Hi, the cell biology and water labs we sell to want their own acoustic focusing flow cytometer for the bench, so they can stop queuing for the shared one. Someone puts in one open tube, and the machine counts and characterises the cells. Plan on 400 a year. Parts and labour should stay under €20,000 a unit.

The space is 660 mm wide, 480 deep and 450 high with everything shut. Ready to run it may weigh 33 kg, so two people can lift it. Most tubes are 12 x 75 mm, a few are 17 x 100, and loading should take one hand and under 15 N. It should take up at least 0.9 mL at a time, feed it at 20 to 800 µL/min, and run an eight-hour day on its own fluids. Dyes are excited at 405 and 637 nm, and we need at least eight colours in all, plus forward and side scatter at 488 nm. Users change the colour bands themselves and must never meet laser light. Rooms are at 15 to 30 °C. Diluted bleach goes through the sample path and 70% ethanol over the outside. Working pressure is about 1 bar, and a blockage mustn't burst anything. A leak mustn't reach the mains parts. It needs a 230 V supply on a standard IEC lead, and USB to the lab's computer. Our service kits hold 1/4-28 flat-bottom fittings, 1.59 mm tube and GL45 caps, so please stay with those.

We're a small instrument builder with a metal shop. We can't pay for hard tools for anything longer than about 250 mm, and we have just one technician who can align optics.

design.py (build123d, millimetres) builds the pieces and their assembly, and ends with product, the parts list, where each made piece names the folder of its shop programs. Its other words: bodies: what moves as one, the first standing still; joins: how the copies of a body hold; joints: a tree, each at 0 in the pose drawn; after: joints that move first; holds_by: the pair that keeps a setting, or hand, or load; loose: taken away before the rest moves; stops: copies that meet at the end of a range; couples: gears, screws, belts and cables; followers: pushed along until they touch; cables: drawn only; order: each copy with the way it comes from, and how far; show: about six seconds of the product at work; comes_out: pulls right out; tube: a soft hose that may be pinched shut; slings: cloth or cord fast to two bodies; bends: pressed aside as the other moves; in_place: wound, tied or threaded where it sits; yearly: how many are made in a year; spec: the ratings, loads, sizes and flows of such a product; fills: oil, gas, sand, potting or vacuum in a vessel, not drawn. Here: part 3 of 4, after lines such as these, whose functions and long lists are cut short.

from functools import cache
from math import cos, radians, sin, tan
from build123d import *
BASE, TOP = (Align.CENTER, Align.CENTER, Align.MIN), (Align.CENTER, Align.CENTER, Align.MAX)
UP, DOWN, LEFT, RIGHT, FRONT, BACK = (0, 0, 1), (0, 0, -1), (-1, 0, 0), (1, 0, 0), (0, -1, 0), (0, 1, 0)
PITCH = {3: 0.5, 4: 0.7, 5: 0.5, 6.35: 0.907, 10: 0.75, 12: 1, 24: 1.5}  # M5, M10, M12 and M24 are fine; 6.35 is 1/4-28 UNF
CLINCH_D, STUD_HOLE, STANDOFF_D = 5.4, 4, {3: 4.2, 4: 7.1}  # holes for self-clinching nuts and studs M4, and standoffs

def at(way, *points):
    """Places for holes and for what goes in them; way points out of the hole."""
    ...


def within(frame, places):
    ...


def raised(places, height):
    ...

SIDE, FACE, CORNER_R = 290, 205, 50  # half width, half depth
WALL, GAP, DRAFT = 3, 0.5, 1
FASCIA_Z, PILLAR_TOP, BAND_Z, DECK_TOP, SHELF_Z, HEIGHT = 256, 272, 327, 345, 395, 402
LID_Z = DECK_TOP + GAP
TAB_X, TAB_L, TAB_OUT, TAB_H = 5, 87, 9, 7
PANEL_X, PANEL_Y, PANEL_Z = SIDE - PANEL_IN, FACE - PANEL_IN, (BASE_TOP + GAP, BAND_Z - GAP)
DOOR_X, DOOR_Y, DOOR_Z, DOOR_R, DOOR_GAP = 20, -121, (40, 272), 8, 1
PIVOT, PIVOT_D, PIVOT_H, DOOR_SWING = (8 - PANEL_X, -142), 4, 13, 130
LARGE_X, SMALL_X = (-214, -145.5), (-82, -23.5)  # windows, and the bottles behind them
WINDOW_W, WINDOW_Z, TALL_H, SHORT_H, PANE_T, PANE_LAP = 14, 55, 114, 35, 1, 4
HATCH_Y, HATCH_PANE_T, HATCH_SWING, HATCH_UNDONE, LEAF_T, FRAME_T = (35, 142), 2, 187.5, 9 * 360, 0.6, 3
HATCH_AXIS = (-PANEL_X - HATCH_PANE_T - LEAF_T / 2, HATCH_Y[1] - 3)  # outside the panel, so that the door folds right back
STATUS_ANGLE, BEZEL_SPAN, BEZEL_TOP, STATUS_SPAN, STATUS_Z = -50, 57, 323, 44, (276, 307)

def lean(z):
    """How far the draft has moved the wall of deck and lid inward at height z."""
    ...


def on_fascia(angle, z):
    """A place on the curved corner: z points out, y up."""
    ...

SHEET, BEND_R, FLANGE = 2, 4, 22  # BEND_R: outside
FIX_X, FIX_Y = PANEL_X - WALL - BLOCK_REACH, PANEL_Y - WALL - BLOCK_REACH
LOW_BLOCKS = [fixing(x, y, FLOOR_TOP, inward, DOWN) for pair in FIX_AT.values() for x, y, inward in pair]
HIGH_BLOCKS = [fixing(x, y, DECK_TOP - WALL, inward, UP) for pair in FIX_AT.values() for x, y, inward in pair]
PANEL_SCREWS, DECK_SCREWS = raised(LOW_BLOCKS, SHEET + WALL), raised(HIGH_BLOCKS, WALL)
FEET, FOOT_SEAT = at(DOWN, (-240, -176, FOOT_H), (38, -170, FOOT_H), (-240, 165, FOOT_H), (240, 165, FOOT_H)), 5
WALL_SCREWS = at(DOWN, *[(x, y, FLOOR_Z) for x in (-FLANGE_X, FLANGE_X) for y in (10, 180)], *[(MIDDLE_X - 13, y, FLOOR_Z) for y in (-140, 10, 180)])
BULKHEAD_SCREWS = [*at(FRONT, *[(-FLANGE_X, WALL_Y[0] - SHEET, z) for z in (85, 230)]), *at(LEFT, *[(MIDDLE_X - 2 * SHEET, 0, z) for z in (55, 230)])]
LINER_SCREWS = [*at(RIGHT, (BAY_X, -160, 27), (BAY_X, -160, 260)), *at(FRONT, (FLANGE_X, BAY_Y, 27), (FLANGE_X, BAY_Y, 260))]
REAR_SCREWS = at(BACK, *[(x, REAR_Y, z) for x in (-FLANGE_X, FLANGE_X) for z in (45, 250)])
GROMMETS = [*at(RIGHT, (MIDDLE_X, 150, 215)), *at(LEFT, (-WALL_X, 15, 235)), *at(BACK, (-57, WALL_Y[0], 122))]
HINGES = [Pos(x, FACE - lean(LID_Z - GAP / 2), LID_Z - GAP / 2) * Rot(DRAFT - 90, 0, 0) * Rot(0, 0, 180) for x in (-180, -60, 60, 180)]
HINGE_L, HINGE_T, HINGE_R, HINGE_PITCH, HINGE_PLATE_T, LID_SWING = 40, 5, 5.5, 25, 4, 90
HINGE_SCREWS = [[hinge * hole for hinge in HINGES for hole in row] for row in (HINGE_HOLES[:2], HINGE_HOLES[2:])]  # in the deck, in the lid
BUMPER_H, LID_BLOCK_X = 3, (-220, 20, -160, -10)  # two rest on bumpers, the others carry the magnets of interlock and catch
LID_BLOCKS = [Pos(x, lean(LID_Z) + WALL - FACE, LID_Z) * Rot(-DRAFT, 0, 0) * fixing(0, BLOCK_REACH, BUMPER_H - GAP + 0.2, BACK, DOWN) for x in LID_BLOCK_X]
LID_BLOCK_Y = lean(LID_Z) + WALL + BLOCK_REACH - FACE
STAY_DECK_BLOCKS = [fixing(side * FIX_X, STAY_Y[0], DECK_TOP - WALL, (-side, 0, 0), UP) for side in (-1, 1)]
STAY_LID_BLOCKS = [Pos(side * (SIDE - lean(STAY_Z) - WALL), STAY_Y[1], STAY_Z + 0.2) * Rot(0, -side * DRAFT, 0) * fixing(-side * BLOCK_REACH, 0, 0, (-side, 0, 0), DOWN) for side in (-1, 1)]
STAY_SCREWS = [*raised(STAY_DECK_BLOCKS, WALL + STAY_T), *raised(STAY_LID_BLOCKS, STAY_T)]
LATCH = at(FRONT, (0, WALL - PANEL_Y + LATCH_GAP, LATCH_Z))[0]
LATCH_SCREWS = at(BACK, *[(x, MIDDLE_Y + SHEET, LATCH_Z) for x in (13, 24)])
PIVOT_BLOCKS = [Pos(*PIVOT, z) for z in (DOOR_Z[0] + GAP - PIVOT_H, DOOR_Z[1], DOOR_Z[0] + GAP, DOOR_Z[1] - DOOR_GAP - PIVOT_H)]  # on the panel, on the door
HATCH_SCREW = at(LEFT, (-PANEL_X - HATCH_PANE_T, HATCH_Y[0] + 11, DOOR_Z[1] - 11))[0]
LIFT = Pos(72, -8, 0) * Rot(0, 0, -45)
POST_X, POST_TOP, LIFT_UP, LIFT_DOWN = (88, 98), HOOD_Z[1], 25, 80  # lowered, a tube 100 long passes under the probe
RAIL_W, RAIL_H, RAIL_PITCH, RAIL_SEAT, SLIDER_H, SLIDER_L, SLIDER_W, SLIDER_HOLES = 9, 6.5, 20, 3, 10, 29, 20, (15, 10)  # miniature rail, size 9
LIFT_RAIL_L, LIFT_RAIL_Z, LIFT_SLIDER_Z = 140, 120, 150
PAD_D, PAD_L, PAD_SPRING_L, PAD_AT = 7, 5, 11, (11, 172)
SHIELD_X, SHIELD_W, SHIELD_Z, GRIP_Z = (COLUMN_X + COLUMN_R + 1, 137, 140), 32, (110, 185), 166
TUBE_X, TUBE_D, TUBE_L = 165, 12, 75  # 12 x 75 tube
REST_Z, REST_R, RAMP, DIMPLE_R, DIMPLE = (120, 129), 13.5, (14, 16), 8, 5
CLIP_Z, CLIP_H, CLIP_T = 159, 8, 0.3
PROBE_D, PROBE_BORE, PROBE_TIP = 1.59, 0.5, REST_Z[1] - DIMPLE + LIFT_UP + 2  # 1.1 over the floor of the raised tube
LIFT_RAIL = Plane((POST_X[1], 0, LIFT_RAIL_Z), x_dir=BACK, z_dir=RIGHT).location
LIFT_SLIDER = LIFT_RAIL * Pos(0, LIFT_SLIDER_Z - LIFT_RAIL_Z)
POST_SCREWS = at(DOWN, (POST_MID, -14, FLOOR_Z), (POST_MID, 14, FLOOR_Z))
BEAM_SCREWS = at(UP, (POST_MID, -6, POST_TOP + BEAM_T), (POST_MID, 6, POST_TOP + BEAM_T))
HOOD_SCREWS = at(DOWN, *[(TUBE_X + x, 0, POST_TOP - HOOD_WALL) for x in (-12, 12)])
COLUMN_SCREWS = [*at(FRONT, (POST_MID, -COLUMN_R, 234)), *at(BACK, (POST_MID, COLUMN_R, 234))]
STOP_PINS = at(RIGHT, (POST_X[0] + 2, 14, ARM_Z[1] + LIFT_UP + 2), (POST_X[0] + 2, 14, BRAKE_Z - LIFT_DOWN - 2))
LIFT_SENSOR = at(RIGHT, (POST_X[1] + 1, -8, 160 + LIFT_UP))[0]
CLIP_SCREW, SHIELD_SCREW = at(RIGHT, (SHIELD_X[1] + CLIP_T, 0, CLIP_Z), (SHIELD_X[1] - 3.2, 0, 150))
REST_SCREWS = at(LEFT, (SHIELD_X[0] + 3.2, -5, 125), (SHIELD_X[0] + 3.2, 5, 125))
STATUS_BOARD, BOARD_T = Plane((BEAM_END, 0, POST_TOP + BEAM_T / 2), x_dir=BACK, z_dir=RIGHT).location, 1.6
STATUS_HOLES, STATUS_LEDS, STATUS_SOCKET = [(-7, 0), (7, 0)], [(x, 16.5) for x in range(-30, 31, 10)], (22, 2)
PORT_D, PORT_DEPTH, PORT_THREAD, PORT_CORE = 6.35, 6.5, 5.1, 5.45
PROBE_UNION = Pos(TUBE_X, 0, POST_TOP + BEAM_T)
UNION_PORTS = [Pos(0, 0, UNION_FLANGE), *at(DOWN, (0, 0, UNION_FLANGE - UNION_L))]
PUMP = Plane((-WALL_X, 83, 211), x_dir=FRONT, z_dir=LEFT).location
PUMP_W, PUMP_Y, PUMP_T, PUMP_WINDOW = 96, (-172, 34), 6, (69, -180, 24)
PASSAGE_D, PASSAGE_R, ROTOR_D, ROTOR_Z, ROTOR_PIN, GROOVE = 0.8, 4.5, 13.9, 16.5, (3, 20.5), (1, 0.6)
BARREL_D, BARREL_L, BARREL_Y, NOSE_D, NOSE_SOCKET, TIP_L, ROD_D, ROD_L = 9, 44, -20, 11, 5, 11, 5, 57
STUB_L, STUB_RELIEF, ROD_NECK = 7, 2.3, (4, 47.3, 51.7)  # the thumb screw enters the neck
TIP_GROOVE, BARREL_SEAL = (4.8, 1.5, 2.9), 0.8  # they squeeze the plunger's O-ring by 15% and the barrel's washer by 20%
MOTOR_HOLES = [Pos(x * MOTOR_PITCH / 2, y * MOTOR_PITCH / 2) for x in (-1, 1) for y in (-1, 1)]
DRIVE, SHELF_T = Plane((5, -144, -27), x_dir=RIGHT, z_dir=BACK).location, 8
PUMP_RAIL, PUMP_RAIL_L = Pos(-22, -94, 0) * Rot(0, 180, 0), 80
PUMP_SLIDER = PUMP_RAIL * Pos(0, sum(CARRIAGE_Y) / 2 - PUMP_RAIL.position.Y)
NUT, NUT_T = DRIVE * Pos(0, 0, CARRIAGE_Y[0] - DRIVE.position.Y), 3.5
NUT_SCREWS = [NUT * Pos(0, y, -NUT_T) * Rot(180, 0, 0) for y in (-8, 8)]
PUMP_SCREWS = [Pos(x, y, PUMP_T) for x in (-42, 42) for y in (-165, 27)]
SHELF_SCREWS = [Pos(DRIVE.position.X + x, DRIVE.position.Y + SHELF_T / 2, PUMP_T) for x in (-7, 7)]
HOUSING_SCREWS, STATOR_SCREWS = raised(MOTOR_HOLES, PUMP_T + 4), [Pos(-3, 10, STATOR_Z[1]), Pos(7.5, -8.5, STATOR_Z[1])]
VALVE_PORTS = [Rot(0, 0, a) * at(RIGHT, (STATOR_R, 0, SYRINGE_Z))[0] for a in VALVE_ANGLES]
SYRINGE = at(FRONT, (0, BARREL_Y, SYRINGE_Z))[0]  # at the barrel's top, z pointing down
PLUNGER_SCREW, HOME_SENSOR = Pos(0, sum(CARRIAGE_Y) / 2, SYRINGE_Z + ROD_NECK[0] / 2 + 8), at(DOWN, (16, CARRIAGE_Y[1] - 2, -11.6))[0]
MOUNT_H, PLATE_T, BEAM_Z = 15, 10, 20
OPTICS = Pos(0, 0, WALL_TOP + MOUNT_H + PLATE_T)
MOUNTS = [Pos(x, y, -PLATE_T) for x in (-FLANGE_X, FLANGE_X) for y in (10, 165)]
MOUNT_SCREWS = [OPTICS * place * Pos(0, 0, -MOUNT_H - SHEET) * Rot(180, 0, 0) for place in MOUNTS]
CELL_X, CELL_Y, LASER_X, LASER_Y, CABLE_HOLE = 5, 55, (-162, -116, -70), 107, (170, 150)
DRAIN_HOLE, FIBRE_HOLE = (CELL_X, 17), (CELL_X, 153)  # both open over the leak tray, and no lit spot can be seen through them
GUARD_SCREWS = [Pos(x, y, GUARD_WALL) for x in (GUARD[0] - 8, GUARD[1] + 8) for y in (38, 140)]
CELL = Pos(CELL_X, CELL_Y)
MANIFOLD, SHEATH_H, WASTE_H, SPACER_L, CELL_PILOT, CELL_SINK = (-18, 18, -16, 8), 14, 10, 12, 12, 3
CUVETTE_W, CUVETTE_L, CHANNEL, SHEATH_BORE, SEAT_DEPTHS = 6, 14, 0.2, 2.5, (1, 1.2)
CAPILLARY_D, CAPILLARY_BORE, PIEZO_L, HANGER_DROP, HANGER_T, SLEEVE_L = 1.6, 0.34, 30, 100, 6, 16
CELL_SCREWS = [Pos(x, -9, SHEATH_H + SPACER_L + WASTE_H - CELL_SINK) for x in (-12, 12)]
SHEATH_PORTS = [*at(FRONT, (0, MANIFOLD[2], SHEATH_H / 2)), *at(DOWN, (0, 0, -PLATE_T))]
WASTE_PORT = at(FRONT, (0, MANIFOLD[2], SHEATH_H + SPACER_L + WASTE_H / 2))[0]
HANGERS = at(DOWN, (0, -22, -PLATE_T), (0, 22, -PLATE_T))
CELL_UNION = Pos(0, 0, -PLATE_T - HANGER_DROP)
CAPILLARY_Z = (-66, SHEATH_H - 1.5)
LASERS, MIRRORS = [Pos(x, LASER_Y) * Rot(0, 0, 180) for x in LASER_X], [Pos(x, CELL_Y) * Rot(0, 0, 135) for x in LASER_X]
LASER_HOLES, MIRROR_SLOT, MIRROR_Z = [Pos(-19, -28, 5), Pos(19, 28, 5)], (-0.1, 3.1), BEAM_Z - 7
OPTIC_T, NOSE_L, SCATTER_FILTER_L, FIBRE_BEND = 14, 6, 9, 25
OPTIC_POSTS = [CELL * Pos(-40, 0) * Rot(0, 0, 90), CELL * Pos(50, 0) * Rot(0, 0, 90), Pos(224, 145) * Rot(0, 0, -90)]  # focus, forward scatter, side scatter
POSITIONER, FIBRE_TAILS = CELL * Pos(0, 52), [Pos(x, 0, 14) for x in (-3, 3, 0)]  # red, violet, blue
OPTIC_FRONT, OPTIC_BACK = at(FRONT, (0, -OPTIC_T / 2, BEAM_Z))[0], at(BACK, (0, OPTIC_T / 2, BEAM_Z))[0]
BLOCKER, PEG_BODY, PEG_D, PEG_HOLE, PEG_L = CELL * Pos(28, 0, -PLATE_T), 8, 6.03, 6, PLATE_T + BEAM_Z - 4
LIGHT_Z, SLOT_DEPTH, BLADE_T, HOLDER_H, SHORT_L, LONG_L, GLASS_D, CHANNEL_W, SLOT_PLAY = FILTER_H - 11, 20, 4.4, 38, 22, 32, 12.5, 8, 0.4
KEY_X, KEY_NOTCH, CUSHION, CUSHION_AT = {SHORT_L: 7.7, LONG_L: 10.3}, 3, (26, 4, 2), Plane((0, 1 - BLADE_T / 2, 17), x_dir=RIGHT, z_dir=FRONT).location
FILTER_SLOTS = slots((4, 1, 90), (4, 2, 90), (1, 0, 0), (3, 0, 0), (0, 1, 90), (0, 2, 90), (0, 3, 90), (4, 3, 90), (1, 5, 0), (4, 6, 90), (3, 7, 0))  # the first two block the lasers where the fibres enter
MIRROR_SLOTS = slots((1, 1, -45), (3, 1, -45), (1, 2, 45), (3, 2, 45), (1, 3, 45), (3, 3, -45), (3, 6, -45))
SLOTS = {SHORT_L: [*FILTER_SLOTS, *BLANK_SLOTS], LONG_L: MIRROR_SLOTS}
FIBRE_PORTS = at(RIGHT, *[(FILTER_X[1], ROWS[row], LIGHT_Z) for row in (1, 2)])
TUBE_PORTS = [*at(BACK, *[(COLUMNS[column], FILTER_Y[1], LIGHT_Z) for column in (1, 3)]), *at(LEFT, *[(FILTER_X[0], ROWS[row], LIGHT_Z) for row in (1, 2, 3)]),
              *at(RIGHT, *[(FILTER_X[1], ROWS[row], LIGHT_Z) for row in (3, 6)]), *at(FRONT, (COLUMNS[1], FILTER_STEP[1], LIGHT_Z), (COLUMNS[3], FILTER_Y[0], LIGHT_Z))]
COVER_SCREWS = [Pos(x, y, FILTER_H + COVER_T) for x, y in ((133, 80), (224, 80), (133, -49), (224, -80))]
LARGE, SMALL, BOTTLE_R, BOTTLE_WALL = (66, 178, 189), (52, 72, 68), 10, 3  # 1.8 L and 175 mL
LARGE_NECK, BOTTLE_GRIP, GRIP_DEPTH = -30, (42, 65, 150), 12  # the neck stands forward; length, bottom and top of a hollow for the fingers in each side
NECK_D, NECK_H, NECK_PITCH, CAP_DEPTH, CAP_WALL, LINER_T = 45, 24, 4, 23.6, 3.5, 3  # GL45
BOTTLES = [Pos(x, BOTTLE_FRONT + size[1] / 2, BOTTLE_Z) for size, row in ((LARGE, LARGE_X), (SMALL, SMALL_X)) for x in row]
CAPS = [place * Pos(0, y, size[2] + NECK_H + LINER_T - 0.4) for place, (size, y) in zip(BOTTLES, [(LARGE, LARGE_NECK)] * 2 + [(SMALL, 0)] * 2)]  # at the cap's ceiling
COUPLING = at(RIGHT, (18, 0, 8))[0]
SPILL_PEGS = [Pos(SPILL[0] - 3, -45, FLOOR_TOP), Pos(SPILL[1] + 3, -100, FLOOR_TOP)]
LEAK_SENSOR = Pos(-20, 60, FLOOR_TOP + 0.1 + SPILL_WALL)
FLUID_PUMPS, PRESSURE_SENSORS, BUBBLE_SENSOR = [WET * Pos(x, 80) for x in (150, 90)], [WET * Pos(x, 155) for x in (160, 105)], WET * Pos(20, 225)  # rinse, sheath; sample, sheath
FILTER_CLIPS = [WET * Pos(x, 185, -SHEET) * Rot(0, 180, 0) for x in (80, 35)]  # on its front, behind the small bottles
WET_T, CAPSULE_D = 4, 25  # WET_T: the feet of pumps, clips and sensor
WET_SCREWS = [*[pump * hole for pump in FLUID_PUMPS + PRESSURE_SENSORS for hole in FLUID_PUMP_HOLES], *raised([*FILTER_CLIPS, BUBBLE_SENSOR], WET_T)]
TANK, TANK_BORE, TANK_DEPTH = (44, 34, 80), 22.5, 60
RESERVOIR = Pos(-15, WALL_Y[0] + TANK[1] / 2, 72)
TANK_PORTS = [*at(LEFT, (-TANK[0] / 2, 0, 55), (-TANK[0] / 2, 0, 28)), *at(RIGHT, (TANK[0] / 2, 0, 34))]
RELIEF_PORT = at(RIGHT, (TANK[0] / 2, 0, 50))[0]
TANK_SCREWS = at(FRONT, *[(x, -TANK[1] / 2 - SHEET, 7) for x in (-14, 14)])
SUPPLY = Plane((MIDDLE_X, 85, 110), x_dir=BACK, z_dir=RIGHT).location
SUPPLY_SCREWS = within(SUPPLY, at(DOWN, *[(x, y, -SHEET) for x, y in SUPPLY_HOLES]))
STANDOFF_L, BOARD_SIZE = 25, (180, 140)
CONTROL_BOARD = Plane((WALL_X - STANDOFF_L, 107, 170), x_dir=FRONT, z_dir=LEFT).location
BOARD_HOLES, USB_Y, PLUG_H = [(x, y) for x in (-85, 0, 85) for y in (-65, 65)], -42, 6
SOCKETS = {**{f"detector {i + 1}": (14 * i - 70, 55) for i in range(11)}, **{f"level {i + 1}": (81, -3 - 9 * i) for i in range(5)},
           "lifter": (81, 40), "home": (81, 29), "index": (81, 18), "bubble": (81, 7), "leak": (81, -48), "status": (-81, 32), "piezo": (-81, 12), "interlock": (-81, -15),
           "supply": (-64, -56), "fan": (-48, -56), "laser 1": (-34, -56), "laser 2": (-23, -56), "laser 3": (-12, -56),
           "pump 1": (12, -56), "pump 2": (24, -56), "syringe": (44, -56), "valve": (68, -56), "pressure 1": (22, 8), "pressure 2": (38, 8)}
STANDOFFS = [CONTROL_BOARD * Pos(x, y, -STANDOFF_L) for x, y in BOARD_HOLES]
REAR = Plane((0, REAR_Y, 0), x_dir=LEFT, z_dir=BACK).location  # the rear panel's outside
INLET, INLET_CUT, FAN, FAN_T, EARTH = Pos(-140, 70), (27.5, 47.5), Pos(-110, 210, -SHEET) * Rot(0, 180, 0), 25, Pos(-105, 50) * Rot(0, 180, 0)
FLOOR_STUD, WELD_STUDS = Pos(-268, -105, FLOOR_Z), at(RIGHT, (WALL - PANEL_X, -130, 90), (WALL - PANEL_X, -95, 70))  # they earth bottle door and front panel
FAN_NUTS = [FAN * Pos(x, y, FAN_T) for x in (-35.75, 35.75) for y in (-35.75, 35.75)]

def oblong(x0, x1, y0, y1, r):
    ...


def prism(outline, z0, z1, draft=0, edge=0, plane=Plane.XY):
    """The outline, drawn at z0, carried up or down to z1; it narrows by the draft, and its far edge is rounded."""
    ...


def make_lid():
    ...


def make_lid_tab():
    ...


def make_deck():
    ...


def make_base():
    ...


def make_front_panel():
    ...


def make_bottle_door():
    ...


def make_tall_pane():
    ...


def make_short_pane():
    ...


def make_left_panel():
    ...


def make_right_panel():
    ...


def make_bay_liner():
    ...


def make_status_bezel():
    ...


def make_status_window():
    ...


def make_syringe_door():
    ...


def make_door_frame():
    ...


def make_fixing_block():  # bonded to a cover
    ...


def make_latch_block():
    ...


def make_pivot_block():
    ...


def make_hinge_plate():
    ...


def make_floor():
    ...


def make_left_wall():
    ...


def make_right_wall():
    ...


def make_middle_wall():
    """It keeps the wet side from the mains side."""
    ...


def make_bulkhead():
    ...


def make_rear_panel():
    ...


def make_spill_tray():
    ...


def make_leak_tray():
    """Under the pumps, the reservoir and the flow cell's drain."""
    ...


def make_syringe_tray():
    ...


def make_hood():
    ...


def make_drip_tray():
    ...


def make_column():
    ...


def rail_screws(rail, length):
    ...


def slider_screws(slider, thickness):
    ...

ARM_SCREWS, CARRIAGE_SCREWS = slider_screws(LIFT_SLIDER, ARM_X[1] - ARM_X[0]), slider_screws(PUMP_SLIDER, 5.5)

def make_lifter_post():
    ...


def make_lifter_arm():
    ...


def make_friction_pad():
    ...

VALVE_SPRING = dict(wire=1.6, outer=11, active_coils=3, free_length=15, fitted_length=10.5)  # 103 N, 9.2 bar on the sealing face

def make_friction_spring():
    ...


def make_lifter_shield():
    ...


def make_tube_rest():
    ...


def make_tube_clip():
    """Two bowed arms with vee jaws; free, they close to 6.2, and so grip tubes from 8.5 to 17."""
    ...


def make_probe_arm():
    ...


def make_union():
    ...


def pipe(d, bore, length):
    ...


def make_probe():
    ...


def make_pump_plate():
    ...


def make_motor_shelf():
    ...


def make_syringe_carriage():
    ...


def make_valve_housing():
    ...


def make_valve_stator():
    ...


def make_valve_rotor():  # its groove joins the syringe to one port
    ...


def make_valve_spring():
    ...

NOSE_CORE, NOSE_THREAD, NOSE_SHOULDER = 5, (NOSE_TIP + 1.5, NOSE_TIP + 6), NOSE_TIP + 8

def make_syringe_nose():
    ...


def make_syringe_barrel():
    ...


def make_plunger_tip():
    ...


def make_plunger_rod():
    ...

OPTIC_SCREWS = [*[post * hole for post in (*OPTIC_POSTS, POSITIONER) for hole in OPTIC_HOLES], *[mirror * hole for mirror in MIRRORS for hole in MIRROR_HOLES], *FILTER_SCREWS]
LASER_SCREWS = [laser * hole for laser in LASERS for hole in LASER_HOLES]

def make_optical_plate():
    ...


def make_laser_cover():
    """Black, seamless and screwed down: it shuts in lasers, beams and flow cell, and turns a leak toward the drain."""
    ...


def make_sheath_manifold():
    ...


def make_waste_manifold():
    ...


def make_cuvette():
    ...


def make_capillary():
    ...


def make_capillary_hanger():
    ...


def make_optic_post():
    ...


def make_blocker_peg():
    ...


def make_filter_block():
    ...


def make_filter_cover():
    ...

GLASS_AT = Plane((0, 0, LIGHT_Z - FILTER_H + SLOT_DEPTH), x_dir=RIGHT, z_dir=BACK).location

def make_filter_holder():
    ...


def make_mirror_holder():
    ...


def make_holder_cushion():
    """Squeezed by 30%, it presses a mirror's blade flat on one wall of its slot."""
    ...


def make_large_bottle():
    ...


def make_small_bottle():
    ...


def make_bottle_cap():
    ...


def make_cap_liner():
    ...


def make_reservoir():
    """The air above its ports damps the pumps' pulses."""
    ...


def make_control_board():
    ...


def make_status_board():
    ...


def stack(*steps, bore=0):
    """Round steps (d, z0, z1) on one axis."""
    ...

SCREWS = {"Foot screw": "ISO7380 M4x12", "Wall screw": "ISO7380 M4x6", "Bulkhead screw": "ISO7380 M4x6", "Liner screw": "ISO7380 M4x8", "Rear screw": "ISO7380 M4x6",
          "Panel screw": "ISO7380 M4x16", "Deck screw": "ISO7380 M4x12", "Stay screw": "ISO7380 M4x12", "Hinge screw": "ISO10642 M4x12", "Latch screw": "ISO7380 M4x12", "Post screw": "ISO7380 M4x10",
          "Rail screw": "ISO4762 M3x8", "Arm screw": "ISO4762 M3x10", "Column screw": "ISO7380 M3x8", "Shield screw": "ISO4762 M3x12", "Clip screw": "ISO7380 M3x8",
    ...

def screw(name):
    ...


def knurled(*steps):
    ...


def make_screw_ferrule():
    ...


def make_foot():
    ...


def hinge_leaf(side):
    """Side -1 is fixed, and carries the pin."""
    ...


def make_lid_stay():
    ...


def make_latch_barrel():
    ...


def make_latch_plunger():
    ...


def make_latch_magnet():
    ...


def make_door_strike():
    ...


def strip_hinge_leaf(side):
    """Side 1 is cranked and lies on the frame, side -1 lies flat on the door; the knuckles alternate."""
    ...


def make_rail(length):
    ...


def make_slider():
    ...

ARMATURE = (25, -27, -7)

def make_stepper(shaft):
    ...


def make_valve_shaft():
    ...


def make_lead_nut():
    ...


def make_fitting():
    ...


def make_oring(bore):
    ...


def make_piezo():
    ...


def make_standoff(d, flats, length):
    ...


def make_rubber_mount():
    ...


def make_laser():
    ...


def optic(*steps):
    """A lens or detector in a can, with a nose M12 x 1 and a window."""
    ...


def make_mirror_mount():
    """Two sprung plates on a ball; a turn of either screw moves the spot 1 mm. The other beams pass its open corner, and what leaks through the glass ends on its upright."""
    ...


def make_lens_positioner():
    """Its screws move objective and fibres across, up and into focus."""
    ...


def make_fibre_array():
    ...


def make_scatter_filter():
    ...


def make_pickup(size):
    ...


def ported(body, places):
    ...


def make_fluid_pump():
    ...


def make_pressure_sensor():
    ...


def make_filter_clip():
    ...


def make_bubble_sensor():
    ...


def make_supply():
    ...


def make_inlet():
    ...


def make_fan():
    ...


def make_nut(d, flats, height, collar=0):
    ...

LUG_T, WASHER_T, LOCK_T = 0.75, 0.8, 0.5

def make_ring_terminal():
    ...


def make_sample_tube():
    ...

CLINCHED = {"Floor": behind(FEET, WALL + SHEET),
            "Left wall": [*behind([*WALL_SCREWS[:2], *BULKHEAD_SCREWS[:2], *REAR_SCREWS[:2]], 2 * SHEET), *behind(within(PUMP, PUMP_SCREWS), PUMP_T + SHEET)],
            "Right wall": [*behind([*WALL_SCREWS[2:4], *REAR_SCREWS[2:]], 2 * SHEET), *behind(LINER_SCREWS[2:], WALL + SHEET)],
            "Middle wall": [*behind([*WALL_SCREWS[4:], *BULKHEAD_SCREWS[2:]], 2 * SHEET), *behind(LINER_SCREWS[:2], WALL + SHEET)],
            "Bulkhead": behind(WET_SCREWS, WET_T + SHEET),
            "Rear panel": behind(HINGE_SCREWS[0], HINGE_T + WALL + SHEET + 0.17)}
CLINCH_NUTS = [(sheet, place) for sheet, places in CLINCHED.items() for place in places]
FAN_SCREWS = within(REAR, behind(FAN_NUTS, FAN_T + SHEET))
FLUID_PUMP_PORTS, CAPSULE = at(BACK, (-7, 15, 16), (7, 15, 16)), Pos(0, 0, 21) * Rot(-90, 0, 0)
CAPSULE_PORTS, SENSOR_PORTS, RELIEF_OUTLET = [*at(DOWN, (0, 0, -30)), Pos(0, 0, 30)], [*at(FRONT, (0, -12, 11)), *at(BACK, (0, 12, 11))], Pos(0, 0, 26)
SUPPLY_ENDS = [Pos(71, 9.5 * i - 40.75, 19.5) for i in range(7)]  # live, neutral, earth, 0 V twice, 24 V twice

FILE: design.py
FIXING_BLOCKS = [*LOW_BLOCKS, *HIGH_BLOCKS, *STAY_DECK_BLOCKS, *LID_BLOCKS, *STAY_LID_BLOCKS]
HINGE_PLATES = [hinge * Pos(0, HINGE_PITCH / 2, -WALL - HINGE_PLATE_T) for hinge in HINGES]
PANES = [[Plane((x, WALL - PANEL_Y, WINDOW_Z + h / 2), x_dir=LEFT, z_dir=BACK).location for x in row] for row, h in ((LARGE_X, TALL_H), (SMALL_X, SHORT_H))]
BUMPERS, REED = at(DOWN, *[(x, LID_BLOCK_Y, DECK_TOP) for x in LID_BLOCK_X[:2]]), Pos(LID_BLOCK_X[2] + 8, LID_BLOCK_Y, DECK_TOP - WALL) * Rot(180, 0, 0)  # the magnet stands over one end of the reed
STRIP_HINGE = Pos(*HATCH_AXIS, sum(DOOR_Z) / 2 - 100)
RAIL_SCREWS = [*within(LIFT, rail_screws(LIFT_RAIL, LIFT_RAIL_L)), *within(PUMP, rail_screws(PUMP_RAIL, PUMP_RAIL_L))]
SHIELD_SCREWS = within(LIFT, [*REST_SCREWS, SHIELD_SCREW])
BOARD_SCREWS = [*raised(STANDOFFS, STANDOFF_L + BOARD_T), *[LIFT * STATUS_BOARD * Pos(x, y, BOARD_T) for x, y in STATUS_HOLES]]
PAD, TUBE = LIFT * at(RIGHT, (POST_X[1], *PAD_AT))[0], LIFT * Pos(TUBE_X, 0, REST_Z[1] - DIMPLE)
SENSOR_NUTS = [LIFT * at(LEFT, (POST_X[0], LIFT_SENSOR.position.Y, LIFT_SENSOR.position.Z))[0], PUMP * Pos(HOME_SENSOR.position.X, HOME_SENSOR.position.Y, PUMP_T)]
PLUNGER = PUMP * SYRINGE * Pos(0, 0, GAP)
FLOW_CELL = OPTICS * CELL
UNIONS = [LIFT * PROBE_UNION, FLOW_CELL * CELL_UNION]
FITTINGS = [*within(UNIONS[0], UNION_PORTS), *within(PUMP, VALVE_PORTS), *within(UNIONS[1], UNION_PORTS), *within(FLOW_CELL, [*SHEATH_PORTS, WASTE_PORT]), *within(RESERVOIR, TANK_PORTS),
            *[pump * end for pump in FLUID_PUMPS for end in FLUID_PUMP_PORTS], *[clip * CAPSULE * end for clip in FILTER_CLIPS for end in CAPSULE_PORTS],
            *[sensor * end for sensor in PRESSURE_SENSORS for end in SENSOR_PORTS], RESERVOIR * RELIEF_PORT * RELIEF_OUTLET]
ORINGS = [FLOW_CELL * Pos(0, 0, BEAM_Z + side * (CUVETTE_L / 2 + 0.4)) for side in (-1, 1)]
PIEZO, SLEEVE = FLOW_CELL * Pos(0, 0, -26 - PIEZO_L), FLOW_CELL * Pos(0, 0, CAPILLARY_Z[0] - SLEEVE_L / 2)
POSTS = within(OPTICS, OPTIC_POSTS)
FIBRE_ARRAY = OPTICS * POSITIONER * Plane(OPTIC_BACK.position, x_dir=UP, z_dir=BACK).location
PHOTOMULTIPLIERS = [*within(OPTICS, TUBE_PORTS), POSTS[2] * OPTIC_FRONT * Pos(0, 0, SCATTER_FILTER_L)]
COLLIMATORS = [*within(OPTICS, FIBRE_PORTS), POSTS[2] * OPTIC_BACK]
HOLDERS, MIRROR_HOLDERS = within(OPTICS, SLOTS[SHORT_L]), [OPTICS * slot * Pos(0, SLOT_PLAY / 2) for slot in MIRROR_SLOTS]
TANK_PLUG, EARTH_STUDS = RESERVOIR * Pos(0, 0, TANK[2]), [REAR * EARTH, FLOOR_STUD]
EARTH_LUGS = [*[stud * Pos(0, 0, SHEET + i * (LUG_T + LOCK_T + 3.2)) * Rot(0, 0, angle) for stud, angles in zip(EARTH_STUDS, ((0, 90), (-90, 90))) for i, angle in enumerate(angles)],  # each under a nut of its own
              *[Plane(stud.position, x_dir=DOWN, z_dir=RIGHT).location for stud in raised(WELD_STUDS, 1)]]

if __name__ == "__main__":
    fixing_block, pivot_block, hinge_plate, union, optic_post, mirror_mount = make_fixing_block(), make_pivot_block(), make_hinge_plate(), make_union(), make_optic_post(), make_mirror_mount()
    filter_holder, mirror_holder, bottle_cap, cap_liner = make_filter_holder(), make_mirror_holder(), make_bottle_cap(), make_cap_liner()
    fitting, slider, laser, photomultiplier, collimator = make_fitting(), make_slider(), make_laser(), optic((22, 0, 30)), optic((14, 0, 10), (8, 10, 16))
    clinch_nut = stack((CLINCH_D, -0.9, 0), (7.9, 0, 2), bore=4)
    filter_glass, dichroic = stack((GLASS_D, 0, 2)), prism(oblong(-9, 9, -GLASS_D / 2, GLASS_D / 2, 2), 0, 2)
    assembly = Compound(children=[
        Location() * make_base(),  # Base-1
        Location() * make_floor(),  # Floor-1
        *[place * make_foot() for place in FEET],  # Foot
        *[place * screw("Foot screw") for place in raised(FEET, FOOT_SEAT)],  # Foot screw
        Location() * make_left_wall(),  # Left wall-1
        Location() * make_right_wall(),  # Right wall-1
        Location() * make_middle_wall(),  # Middle wall-1
        *[place * clinch_nut for _, place in CLINCH_NUTS],  # Clinch nut
        *[place * screw("Wall screw") for place in WALL_SCREWS],  # Wall screw
        *[place * stack((31, 0, 2), (25, -SHEET, 0), (31, -SHEET - 2, -SHEET), bore=19) for place in GROMMETS],  # Grommet
        Location() * make_bulkhead(),  # Bulkhead-1
        *[place * screw("Bulkhead screw") for place in BULKHEAD_SCREWS],  # Bulkhead screw
        Location() * make_bay_liner(),  # Bay liner-1
        *[place * screw("Liner screw") for place in LINER_SCREWS],  # Liner screw
        REAR * make_rear_panel(),  # Rear panel-1
        *[place * screw("Rear screw") for place in REAR_SCREWS],  # Rear screw
        Location() * make_front_panel(),  # Front panel-1
        Location() * make_left_panel(),  # Left panel-1
        Location() * make_right_panel(),  # Right panel-1
        *[place * fixing_block for place in FIXING_BLOCKS],  # Fixing block
        *[place * screw("Panel screw") for place in PANEL_SCREWS],  # Panel screw
        Location() * make_bottle_door(),  # Bottle door-1
        *[place * make_tall_pane() for place in PANES[0]],  # Tall pane
        *[place * make_short_pane() for place in PANES[1]],  # Short pane
        *[place * pivot_block for place in PIVOT_BLOCKS],  # Pivot block
        *[place * stack((PIVOT_D, 0, 2 * PIVOT_H)) for place in (PIVOT_BLOCKS[0], PIVOT_BLOCKS[1] * Pos(0, 0, -PIVOT_H))],  # Pivot pin
        Location() * make_latch_block(),  # Latch block-1
        *[place * screw("Latch screw") for place in LATCH_SCREWS],  # Latch screw
        LATCH * make_latch_barrel(),  # Latch barrel-1
        LATCH * make_latch_plunger(),  # Latch plunger-1

        LATCH * make_latch_magnet(),  # Latch magnet-1
        LATCH * make_door_strike(),  # Door strike-1
        Location() * make_door_frame(),  # Door frame-1
        Location() * make_syringe_door(),  # Syringe door-1
        STRIP_HINGE * strip_hinge_leaf(1),  # Strip hinge frame leaf-1
        STRIP_HINGE * strip_hinge_leaf(-1),  # Strip hinge door leaf-1
        HATCH_SCREW * Pos(0, 0, -HATCH_PANE_T - WALL - FRAME_T) * pipe(STANDOFF_D[4], 4, WALL + FRAME_T),  # Door standoff-1
        HATCH_SCREW * make_screw_ferrule(),  # Screw ferrule-1
        HATCH_SCREW * knurled((4, 0, 9), (7, 0.5, 1.5), (16, 9, 12)),  # Captive screw-1
        PUMP * PLUNGER_SCREW * knurled((8, 0, 6), (16, 6, 9.5)),  # Thumb screw-1
        Location() * make_deck(),  # Deck-1
        *[place * screw("Deck screw") for place in DECK_SCREWS],  # Deck screw
        on_fascia(STATUS_ANGLE, PILLAR_TOP) * make_status_bezel(),  # Status bezel-1
        on_fascia(STATUS_ANGLE, PILLAR_TOP) * make_status_window(),  # Status window-1
        *[place * prism(Circle(5), 0, -BUMPER_H, 15) for place in BUMPERS],  # Bumper
        REED * prism(oblong(-14, 14, -7, 7, 1), 0, 6),  # Interlock switch-1
        Location() * make_lid(),  # Lid-1
        Pos(TAB_X, lean(LID_Z) - FACE, LID_Z) * Rot(-DRAFT, 0, 180) * make_lid_tab(),  # Lid tab-1
        LID_BLOCKS[2] * stack((8, 0, 2)),  # Interlock magnet-1
        LID_BLOCKS[3] * stack((12, 0, 2)),  # Catch magnet-1
        Pos(LID_BLOCK_X[3], LID_BLOCK_Y, DECK_TOP) * stack((15, 0, 0.8)),  # Catch plate-1
        *[place * hinge_leaf(-1) for place in HINGES],  # Hinge deck leaf
        *[place * hinge_leaf(1) for place in HINGES],  # Hinge lid leaf
        *[place * hinge_plate for place in HINGE_PLATES],  # Hinge plate
        *[place * screw("Hinge screw") for row in HINGE_SCREWS for place in row],  # Hinge screw
        *[Pos(side * FIX_X, 0) * make_lid_stay() for side in (-1, 1)],  # Lid stay
        *[place * screw("Stay screw") for place in STAY_SCREWS],  # Stay screw

        LIFT * make_lifter_post(),  # Lifter post-1
        *[LIFT * place * screw("Post screw") for place in POST_SCREWS],  # Post screw
        LIFT * LIFT_RAIL * make_rail(LIFT_RAIL_L),  # Lifter rail-1
        LIFT * LIFT_SLIDER * slider,  # Lifter slider-1
        *[place * screw("Rail screw") for place in RAIL_SCREWS],  # Rail screw
        *[LIFT * place * stack((4, 0, 16)) for place in STOP_PINS],  # Stop pin
        *[place * stack((5, -25, 0)) for place in (LIFT * LIFT_SENSOR, PUMP * HOME_SENSOR)],  # Position sensor
        *[place * make_nut(5, 7, 2) for place in SENSOR_NUTS],  # Sensor nut
        LIFT * make_lifter_arm(),  # Lifter arm-1
        *[LIFT * place * screw("Arm screw") for place in ARM_SCREWS],  # Arm screw
        PAD * make_friction_pad(),  # Friction pad-1
        PAD * Pos(0, 0, PAD_L) * make_friction_spring(),  # Friction spring-1
        LIFT * make_column(),  # Column-1
        *[LIFT * place * screw("Column screw") for place in COLUMN_SCREWS],  # Column screw
        LIFT * make_lifter_shield(),  # Lifter shield-1
        LIFT * make_tube_rest(),  # Tube rest-1
        *[place * screw("Shield screw") for place in SHIELD_SCREWS],  # Shield screw
        LIFT * Pos(SHIELD_X[1], 0, CLIP_Z) * make_tube_clip(),  # Tube clip-1
        LIFT * CLIP_SCREW * screw("Clip screw"),  # Clip screw-1
        TUBE * make_sample_tube(),  # Sample tube-1
        Location() * make_hood(),  # Hood-1
        LIFT * make_probe_arm(),  # Probe arm-1
        *[LIFT * place * screw("Beam screw") for place in BEAM_SCREWS],  # Beam screw
        *[LIFT * place * screw("Hood screw") for place in HOOD_SCREWS],  # Hood screw
        *[place * union for place in UNIONS],  # Union
        *[place * fitting for place in FITTINGS],  # Fitting
        LIFT * Pos(TUBE_X, 0, PROBE_TIP) * make_probe(),  # Probe-1
        LIFT * STATUS_BOARD * make_status_board(),  # Status board-1
        Location() * make_drip_tray(),  # Drip tray-1

        PUMP * make_pump_plate(),  # Pump plate-1
        *[PUMP * place * screw("Pump screw") for place in PUMP_SCREWS],  # Pump screw
        PUMP * PUMP_RAIL * make_rail(PUMP_RAIL_L),  # Pump rail-1
        PUMP * PUMP_SLIDER * slider,  # Pump slider-1
        PUMP * make_syringe_carriage(),  # Syringe carriage-1
        *[PUMP * place * screw("Carriage screw") for place in CARRIAGE_SCREWS],  # Carriage screw
        PUMP * DRIVE * make_motor_shelf(),  # Motor shelf-1
        *[PUMP * place * screw("Shelf screw") for place in SHELF_SCREWS],  # Shelf screw
        PUMP * DRIVE * make_stepper(8),  # Syringe motor-1
        PUMP * DRIVE * stack(ARMATURE, (8, ARMATURE[1], 100)),  # Lead screw-1
        *[PUMP * DRIVE * place * screw("Motor screw") for place in raised(MOTOR_HOLES, SHELF_T)],  # Motor screw
        PUMP * NUT * make_lead_nut(),  # Lead nut-1
        *[PUMP * place * screw("Nut screw") for place in NUT_SCREWS],  # Nut screw
        PUMP * make_stepper(5),  # Valve motor-1
        PUMP * make_valve_shaft(),  # Valve shaft-1
        PUMP * Pos(0, 0, 2) * pipe(12, 5.1, 4),  # Thrust bearing-1
        PUMP * Pos(0, 0, ROTOR_Z - VALVE_SPRING["fitted_length"]) * make_valve_spring(),  # Valve spring-1
        PUMP * make_valve_rotor(),  # Valve rotor-1
        PUMP * at(BACK, (ROTOR_PIN[0], -5, ROTOR_PIN[1]))[0] * stack((2, 0, 10)),  # Rotor pin-1
        PUMP * make_valve_housing(),  # Valve housing-1
        *[PUMP * place * screw("Housing screw") for place in HOUSING_SCREWS],  # Housing screw
        PUMP * make_valve_stator(),  # Valve stator-1
        *[PUMP * place * screw("Stator screw") for place in STATOR_SCREWS],  # Stator screw
        PUMP * SYRINGE * make_syringe_nose(),  # Syringe nose-1
        PUMP * SYRINGE * Pos(0, 0, -BARREL_SEAL) * pipe(8, 2, 1),  # Barrel seal-1
        PUMP * SYRINGE * make_syringe_barrel(),  # Syringe barrel-1
        PLUNGER * make_plunger_tip(),  # Plunger tip-1
        PLUNGER * Pos(0, 0, sum(TIP_GROOVE[1:]) / 2) * make_oring(TIP_GROOVE[0]),  # Plunger O-ring-1
        PLUNGER * Pos(0, 0, TIP_L) * make_plunger_rod(),  # Plunger rod-1

        OPTICS * make_optical_plate(),  # Optical plate-1
        *[OPTICS * place * make_rubber_mount() for place in MOUNTS],  # Rubber mount
        *[place * pipe(9, 4.3, WASHER_T) for place in MOUNT_SCREWS],  # Mount washer
        *[place * screw("Mount screw") for place in raised(MOUNT_SCREWS, WASHER_T)],  # Mount screw
        OPTICS * LASERS[0] * laser,  # Violet laser-1
        OPTICS * LASERS[1] * laser,  # Blue laser-1
        OPTICS * LASERS[2] * laser,  # Red laser-1
        *[OPTICS * place * screw("Laser screw") for place in LASER_SCREWS],  # Laser screw
        *[OPTICS * place * mirror_mount for place in MIRRORS],  # Mirror mount
        *[OPTICS * place * Pos(0, sum(MIRROR_SLOT) / 2, MIRROR_Z) * Box(20, 3, 15, align=BASE) for place in MIRRORS],  # Beam combiner
        *[place * optic_post for place in POSTS],  # Optic post
        *[OPTICS * place * screw("Optic screw") for place in OPTIC_SCREWS],  # Optic screw
        POSTS[0] * OPTIC_BACK * optic((16, 0, 8)),  # Focusing lens-1
        POSTS[1] * OPTIC_FRONT * optic((16, 0, 14)),
        OPTICS * POSITIONER * make_lens_positioner(),  # Lens positioner-1
        OPTICS * POSITIONER * OPTIC_FRONT * optic((20, 0, 36), (10, 36, 41.5)),  # Collection lens-1
        FIBRE_ARRAY * make_fibre_array(),  # Fibre array-1
        POSTS[2] * OPTIC_FRONT * make_scatter_filter(),  # Scatter filter-1
        OPTICS * make_laser_cover(),  # Laser cover-1
        *[OPTICS * place * screw("Laser cover screw") for place in GUARD_SCREWS],  # Laser cover screw
        OPTICS * BLOCKER * make_blocker_peg(),  # Blocker peg-1
        FLOW_CELL * make_sheath_manifold(),  # Sheath manifold-1
        FLOW_CELL * make_waste_manifold(),  # Waste manifold-1
        FLOW_CELL * Pos(0, 0, BEAM_Z) * make_cuvette(),  # Cuvette-1
        *[place * make_oring(2.5) for place in ORINGS],  # O-ring
        *[FLOW_CELL * place * pipe(6, 3.2, SPACER_L) for place in raised(CELL_SCREWS, CELL_SINK - WASTE_H - SPACER_L)],  # Cell spacer
        *[FLOW_CELL * place * screw("Cell screw") for place in CELL_SCREWS],  # Cell screw
        FLOW_CELL * Pos(0, 0, CAPILLARY_Z[0]) * make_capillary(),  # Capillary-1
        PIEZO * make_piezo(),  # Piezo-1
        SLEEVE * pipe(4, 1.4, SLEEVE_L),  # Capillary sleeve-1
        *[FLOW_CELL * place * make_standoff(4, 7, HANGER_DROP) for place in HANGERS],  # Hanger standoff
        FLOW_CELL * CELL_UNION * make_capillary_hanger(),  # Capillary hanger-1
        *[FLOW_CELL * place * screw("Hanger screw") for place in raised(HANGERS, HANGER_DROP + HANGER_T)],  # Hanger screw
        OPTICS * make_filter_block(),  # Filter block-1
        OPTICS * make_filter_cover(),  # Filter cover-1
        *[OPTICS * place * screw("Cover screw") for place in COVER_SCREWS],  # Cover screw
        *[place * photomultiplier for place in PHOTOMULTIPLIERS],
        *[place * collimator for place in COLLIMATORS],  # Collimator
        *[place * filter_holder for place in HOLDERS],  # Filter holder
        *[place * GLASS_AT * filter_glass for place in HOLDERS[:2]],  # Long-pass filter
        *[place * GLASS_AT * filter_glass for place in HOLDERS[2:len(FILTER_SLOTS)]],  # Bandpass filter
        *[place * mirror_holder for place in MIRROR_HOLDERS],  # Mirror holder
        *[place * GLASS_AT * dichroic for place in MIRROR_HOLDERS],  # Dichroic mirror
        *[place * CUSHION_AT * make_holder_cushion() for place in MIRROR_HOLDERS],  # Holder cushion

        Location() * make_spill_tray(),  # Spill tray-1
        Location() * make_leak_tray(),  # Leak tray-1
        LEAK_SENSOR * prism(oblong(-15, 15, -10, 10, 2), 0, 5),  # Leak sensor-1
        Location() * make_syringe_tray(),  # Syringe tray-1
        *[place * pipe(STANDOFF_D[4], 4, 8) for place in raised(SPILL_PEGS, -SHEET)],  # Tray peg
        *[place * make_large_bottle() for place in BOTTLES[:2]],  # Large bottle
        *[place * make_small_bottle() for place in BOTTLES[2:]],  # Small bottle
        *[place * bottle_cap for place in CAPS],  # Bottle cap
        *[place * cap_liner for place in raised(CAPS, -LINER_T)],  # Cap liner
        *[place * make_pickup(LARGE) for place in CAPS[:2]],  # Long pick-up
        *[place * make_pickup(SMALL) for place in CAPS[2:]],  # Short pick-up
        FLUID_PUMPS[0] * make_fluid_pump(),  # Fluid pump-1
        FLUID_PUMPS[1] * make_fluid_pump(),  # Sheath pump-1
        *[place * make_pressure_sensor() for place in PRESSURE_SENSORS],  # Pressure sensor
        RESERVOIR * RELIEF_PORT * ported(stack((5, -PORT_DEPTH, -5), (PORT_D, -5, 3), (12, 3, 26), bore=1.5), [RELIEF_OUTLET]),  # Relief valve-1
        *[place * make_filter_clip() for place in FILTER_CLIPS],  # Filter clip
        *[place * CAPSULE * ported(stack((CAPSULE_D, -22, 22), (12, -30, 30), bore=1.6), CAPSULE_PORTS) for place in FILTER_CLIPS],  # Capsule filter
        BUBBLE_SENSOR * make_bubble_sensor(),  # Bubble sensor-1
        *[place * screw("Wet screw") for place in WET_SCREWS],  # Wet screw
        RESERVOIR * make_reservoir(),  # Reservoir-1
        *[RESERVOIR * place * screw("Tank screw") for place in TANK_SCREWS],  # Tank screw
        TANK_PLUG * stack((24, -10, 0), (30, 0, 7), (8, -40, 0)),  # Level switch-1

        SUPPLY * make_supply(),  # Power supply-1
        *[place * screw("Supply screw") for place in SUPPLY_SCREWS],  # Supply screw
        CONTROL_BOARD * make_control_board(),  # Control board-1
        *[place * pipe(STANDOFF_D[3], 3, STANDOFF_L) for place in STANDOFFS],  # Board standoff
        *[place * screw("Board screw") for place in BOARD_SCREWS],  # Board screw
        REAR * INLET * make_inlet(),  # Mains inlet-1
        REAR * FAN * make_fan(),  # Fan-1
        *[place * screw("Fan screw") for place in FAN_SCREWS],  # Fan screw
        *[REAR * place * make_nut(4, 7, 3.2, 1.8) for place in FAN_NUTS],  # Fan nut
        *[place * stack((4, 0, 12)) for place in EARTH_STUDS],  # Earth stud
        *[place * stack((5.5, 0, 1), (4, 0, 8)) for place in WELD_STUDS],  # Weld stud
        *[place * make_ring_terminal() for place in EARTH_LUGS],  # Earth terminal
        *[place * pipe(8, 4.3, LOCK_T) for place in raised(EARTH_LUGS, LUG_T)],  # Earth washer
        *[place * make_nut(4, 7, 3.2) for place in raised(EARTH_LUGS, LUG_T + LOCK_T)],  # Earth nut
    ])


def copies(name, last, first=1):
    return [f"{name}-{i}" for i in range(first, last + 1)]


def spot(place, *local):
    return [round(v, 3) for v in (place * Pos(*local)).position]


def way(place, direction=UP):
    return [round(v, 6) for v in (Rot(*place.orientation) * Pos(*direction)).position]


def put(names, direction=UP, travel=40):
    return {"put": [name if name[-1].isdigit() or name[0] == "@" else name + "-1" for name in names.split(", ")] if isinstance(names, str) else names, "from": list(direction), "travel": travel}


def fit(name, places, first=1, travel=20):
    """Copies that go in along their own axes, one step for each direction."""
    steps = {}
    for i, place in enumerate(places, first):
        steps.setdefault(tuple(way(place)), []).append(f"{name}-{i}")
    return [put(names, direction, travel) for direction, names in steps.items()]


def earthed(direction, *lugs):
    return [put(f"{name}-{i}", direction, 15) for i in lugs for name in ("Earth terminal", "Earth washer", "Earth nut")]


def cushioned(holder, place):
    return [put(holder.replace("Mirror holder", "Holder cushion"), way(place * CUSHION_AT), 10)] * holder.startswith("Mirror")


def clinch(sheet):
    """The steps that press a sheet's nuts in."""
    first = [name for name, _ in CLINCH_NUTS].index(sheet) + 1
    return fit("Clinch nut", CLINCHED[sheet], first, 5)


def group(name, *steps):
    return {"group": name, "steps": list(steps)}


def male(d, z0, z1, pitch=None, x=0, y=0):
    return {"male": True, "d": d, "pitch": pitch or PITCH[d], "from": [x, y, z0], "to": [x, y, z1]}


def female(*sizes, **place):
    return male(*sizes, **place) | {"male": False}


def tapped(places, d=PORT_D, depth=PORT_THREAD):
    return [female(d, 0, 0) | {"from": spot(place), "to": spot(place, 0, 0, -depth)} for place in places]


def made(material, finish, *names, **more):
    return {name: {"folder": name.lower().replace(" ", "_"), "material": material, "finish": finish, **more} for name in names}


def unit(name, material, finish, grams, *threads, **more):
    return {"bought": name, "material": material, "finish": finish, "grams": grams, **({"threads": list(threads)} if threads else {}), **more}


WHITE, GREY, ALUMINIUM, BLACK = "#ece8e2 plastic", "#9a8f87 plastic", "aluminium 6061-T6", "black plastic"
PUSH_LATCH = "magnetic push latch 10 x 40, drill-in, 14 mm travel, with plain glue-on strike, holds 8 N"
PANEL_SCREW = "captive knurled panel screw M4, head 16, with press-in ferrule for plastic sheet"
NOSE = male(12, 0, -NOSE_L)
MOTOR_THREADS = [female(3, 0, -4.5, x=hole.position.X, y=hole.position.Y) for hole in MOTOR_HOLES]
SLIDER_THREADS = [female(3, SLIDER_H, SLIDER_H - 3, x=hole.position.X, y=hole.position.Y) for hole in slider_screws(Pos(), 0)]
OUT_OF_BAY, INTO_BAY = way(LIFT, RIGHT), way(LIFT, LEFT)
LID_AXIS, DOOR_AT = spot(HINGES[0], 0, 0, HINGE_R), [*PIVOT, DOOR_Z[0]]
DOOR_PRESSED, DOOR_AJAR = -0.36, 2.86  # a push frees the latch, which then throws the door ajar
FILTERS, DICHROICS = len(FILTER_SLOTS), len(MIRROR_SLOTS)
GLASSES = list(zip(copies("Long-pass filter", 2) + copies("Bandpass filter", FILTERS - 2) + copies("Dichroic mirror", DICHROICS),
                   copies("Filter holder", FILTERS) + copies("Mirror holder", DICHROICS), HOLDERS[:FILTERS] + MIRROR_HOLDERS))
CAP_UNDONE = 5.25 * 360


def lead(d, finish, start, *points, bodies=()):
    """A cable or tube from one terminal, through points, to another; bodies carry its first points."""
    *via, end = points
    path = [start.position, *map(Vector, via), end.position]
    ways = [way(start), *[[round(v, 3) for v in (after - before).normalized()] for before, after in zip(path, path[2:])], way(end, DOWN)]
    return {"d": d, "finish": finish, "through": [[body, spot(Pos(point)), ahead] for body, point, ahead in zip([*bodies, *["frame"] * len(path)], path, ways)]}


def cable(socket, *points):
    """A sheathed cable with all the cores of one socket on the control board."""
    plug = CONTROL_BOARD * Pos(*SOCKETS[socket], BOARD_T + PLUG_H)
    return lead(3, "black rubber", plug, spot(plug, 0, 0, 25), *points)


def tubing(start, *points):
    return lead(PROBE_D, "white plastic", start, *points)


def underside(place, along, radius):
    """The last two points of a lead that runs over the optical plate and up into a can."""
    end = Vector(spot(place, 0, 0, along)) - (0, 0, radius)
    return (end.X, end.Y + 10, 302), *at(DOWN, end)


# Ways of cables and tubes
# Cable ties and the tees at the waste bottle are left out; couplings and level plugs part before a bottle is drawn
TO_OPTICS = [(*CABLE_HOLE, 262), (*CABLE_HOLE, 294)]
TO_WET = [*[spot(GROMMETS[0], 0, 0, z) for z in (25, -25)], (-15, 135, 220)]
TO_VALVE = [spot(GROMMETS[1], 0, 0, z) for z in (-20, 12)]
TO_FILTERS = [spot(GROMMETS[2], 0, 0, z) for z in (8, -10)]
TO_LASERS = [*TO_WET[:2], (22, 152, 210), (*FIBRE_HOLE, 240), (*FIBRE_HOLE, 290)]  # with a drip loop
TO_CELL = [(*DRAIN_HOLE, 270), (*DRAIN_HOLE, 294)]
DETECTOR_WAYS = [[], [], *[[(150, 125, 301), (112, 95, 301)]] * 3, *[[(200, 135, 301), (250, 100, 301)]] * 2,
                 [(150, 125, 301), (112, 95, 301), (112, -62, 301)], [(200, 135, 301), (245, 100, 301), (243, -92, 301)], []]
MOUTHS = raised(FITTINGS, 11)
COUPLINGS, LEVEL_LEADS = [cap * COUPLING for cap in CAPS], [cap * at(BACK, (0, 7, 8))[0] for cap in CAPS]
TO_BOTTLES = [[spot(cap, 32, 90, 8), spot(cap, 32, 14, 8), coupling] for cap, coupling in zip(CAPS, COUPLINGS)]
RINSE_ENDS, SHEATH_ENDS, FIRST_FILTER, SECOND_FILTER, SAMPLE_SENSOR, SHEATH_SENSOR = zip(MOUTHS[16::2], MOUTHS[17::2])
SUPPLY_WIRES, EARTH_WIRES = within(SUPPLY, SUPPLY_ENDS), [lug * at(RIGHT, (17, 0, 2))[0] for lug in EARTH_LUGS]
PANELS = ["Front panel-1"] * 2 + ["Left panel-1"] * 2 + ["Right panel-1"] * 2

product = {
    "name": "Benchtop acoustic focusing flow cytometer",
    "yearly": 400,

    "pieces": {
        **made("PC-ABS V0", WHITE, "Lid", "Lid tab", "Deck", "Base", "Bay liner", "Column"),
        **made("PC-ABS V0", GREY, "Left panel", "Right panel", "Drip tray"),
        **made("aluminium 5052-H32", "#9a8f87 paint", "Front panel", "Bottle door"),  # metal, for the load at the door's stop
        **made("PC-ABS V0", "#d9d3cc plastic", "Hood"),
        **made("PC-ABS V0", "#c4bcb6 plastic", "Status bezel"),
        **made("PC", "#1d1f18 plastic", "Status window"),
        **made("PC", "#3c2c54 plastic", "Tall pane"),
        **made("PC", "#2d2c33 plastic", "Short pane"),
        **made("PC", "clear", "Syringe door"),
        **made("ABS", GREY, "Fixing block", "Latch block"),
        **made(ALUMINIUM, "#9a8f87 paint", "Pivot block"),
        **made("PC-ABS V0", BLACK, "Laser cover", "Leak tray", "Syringe tray"),
        **made("ABS", BLACK, "Filter holder", "Mirror holder"),
        **made("galvanised steel DX51D", "zinc steel", "Floor", "Left wall", "Right wall", "Middle wall", "Bulkhead", "Rear panel", "Hinge plate"),
        **made("aluminium 5052-H32", "aluminium", "Door frame"),
        **made("aluminium 5052-H32", "black anodised aluminium", "Filter cover"),
        **made(ALUMINIUM, "dark grey anodised aluminium", "Lifter post"),
        **made(ALUMINIUM, "aluminium", "Lifter arm", "Lifter shield", "Tube rest", "Probe arm", "Pump plate", "Motor shelf", "Syringe carriage", "Valve housing", "Capillary hanger"),
        **made(ALUMINIUM, "black anodised aluminium", "Optical plate", "Optic post", "Blocker peg", "Filter block"),
        **made("stainless spring steel 301", "stainless steel", "Tube clip", flexible=True),
        **made("stainless steel 304", "stainless steel", "Friction spring", "Valve spring"),
        **made("stainless steel 316", "stainless steel", "Probe"),
        **made("stainless steel 316", "stainless steel", "Plunger rod", threads=[male(3, -STUB_L, -1)]),
        **made("acetal (POM)", "white plastic", "Friction pad"),
        **made("PEEK", "#d8c9a8 plastic", "Union", "Valve stator", "Sheath manifold", "Waste manifold"),
        **made("PCTFE", "white plastic", "Valve rotor"),
        **made("PEEK", "#d8c9a8 plastic", "Syringe nose", threads=[male(PORT_D, *NOSE_THREAD)]),
        **made("PTFE", "white plastic", "Plunger tip", threads=[female(3, TIP_L, TIP_L - STUB_L - 1)]),
        **made("borosilicate glass 3.3", "clear", "Syringe barrel", "Capillary"),
        **made("quartz glass", "clear", "Cuvette"),
        **made("acrylic", "clear", "Reservoir"),
        **made("PP", BLACK, "Spill tray"),
        **made("PP", "#2a4f9e plastic", "Bottle cap", threads=[female(NECK_D, -LINER_T, -CAP_DEPTH, NECK_PITCH)]),
        **made("HDPE", "#eeeeea plastic", "Large bottle", threads=[male(NECK_D, LARGE[2] + 1, LARGE[2] + NECK_H, NECK_PITCH, y=LARGE_NECK)]),
        **made("HDPE", "#eeeeea plastic", "Small bottle", threads=[male(NECK_D, SMALL[2] + 1, SMALL[2] + NECK_H, NECK_PITCH)]),
        **made("silicone", "white rubber", "Cap liner"),
        **made("foam", "black rubber", "Holder cushion"),
        **made("FR4", "green plastic", "Control board", "Status board"),
        **{name: {"bought": size} for name, size in SCREWS.items()},
        "Pivot pin": {"bought": "ISO2338 4x26"}, "Stop pin": {"bought": "ISO2338 4x16"}, "Rotor pin": {"bought": "ISO2338 2x10"},
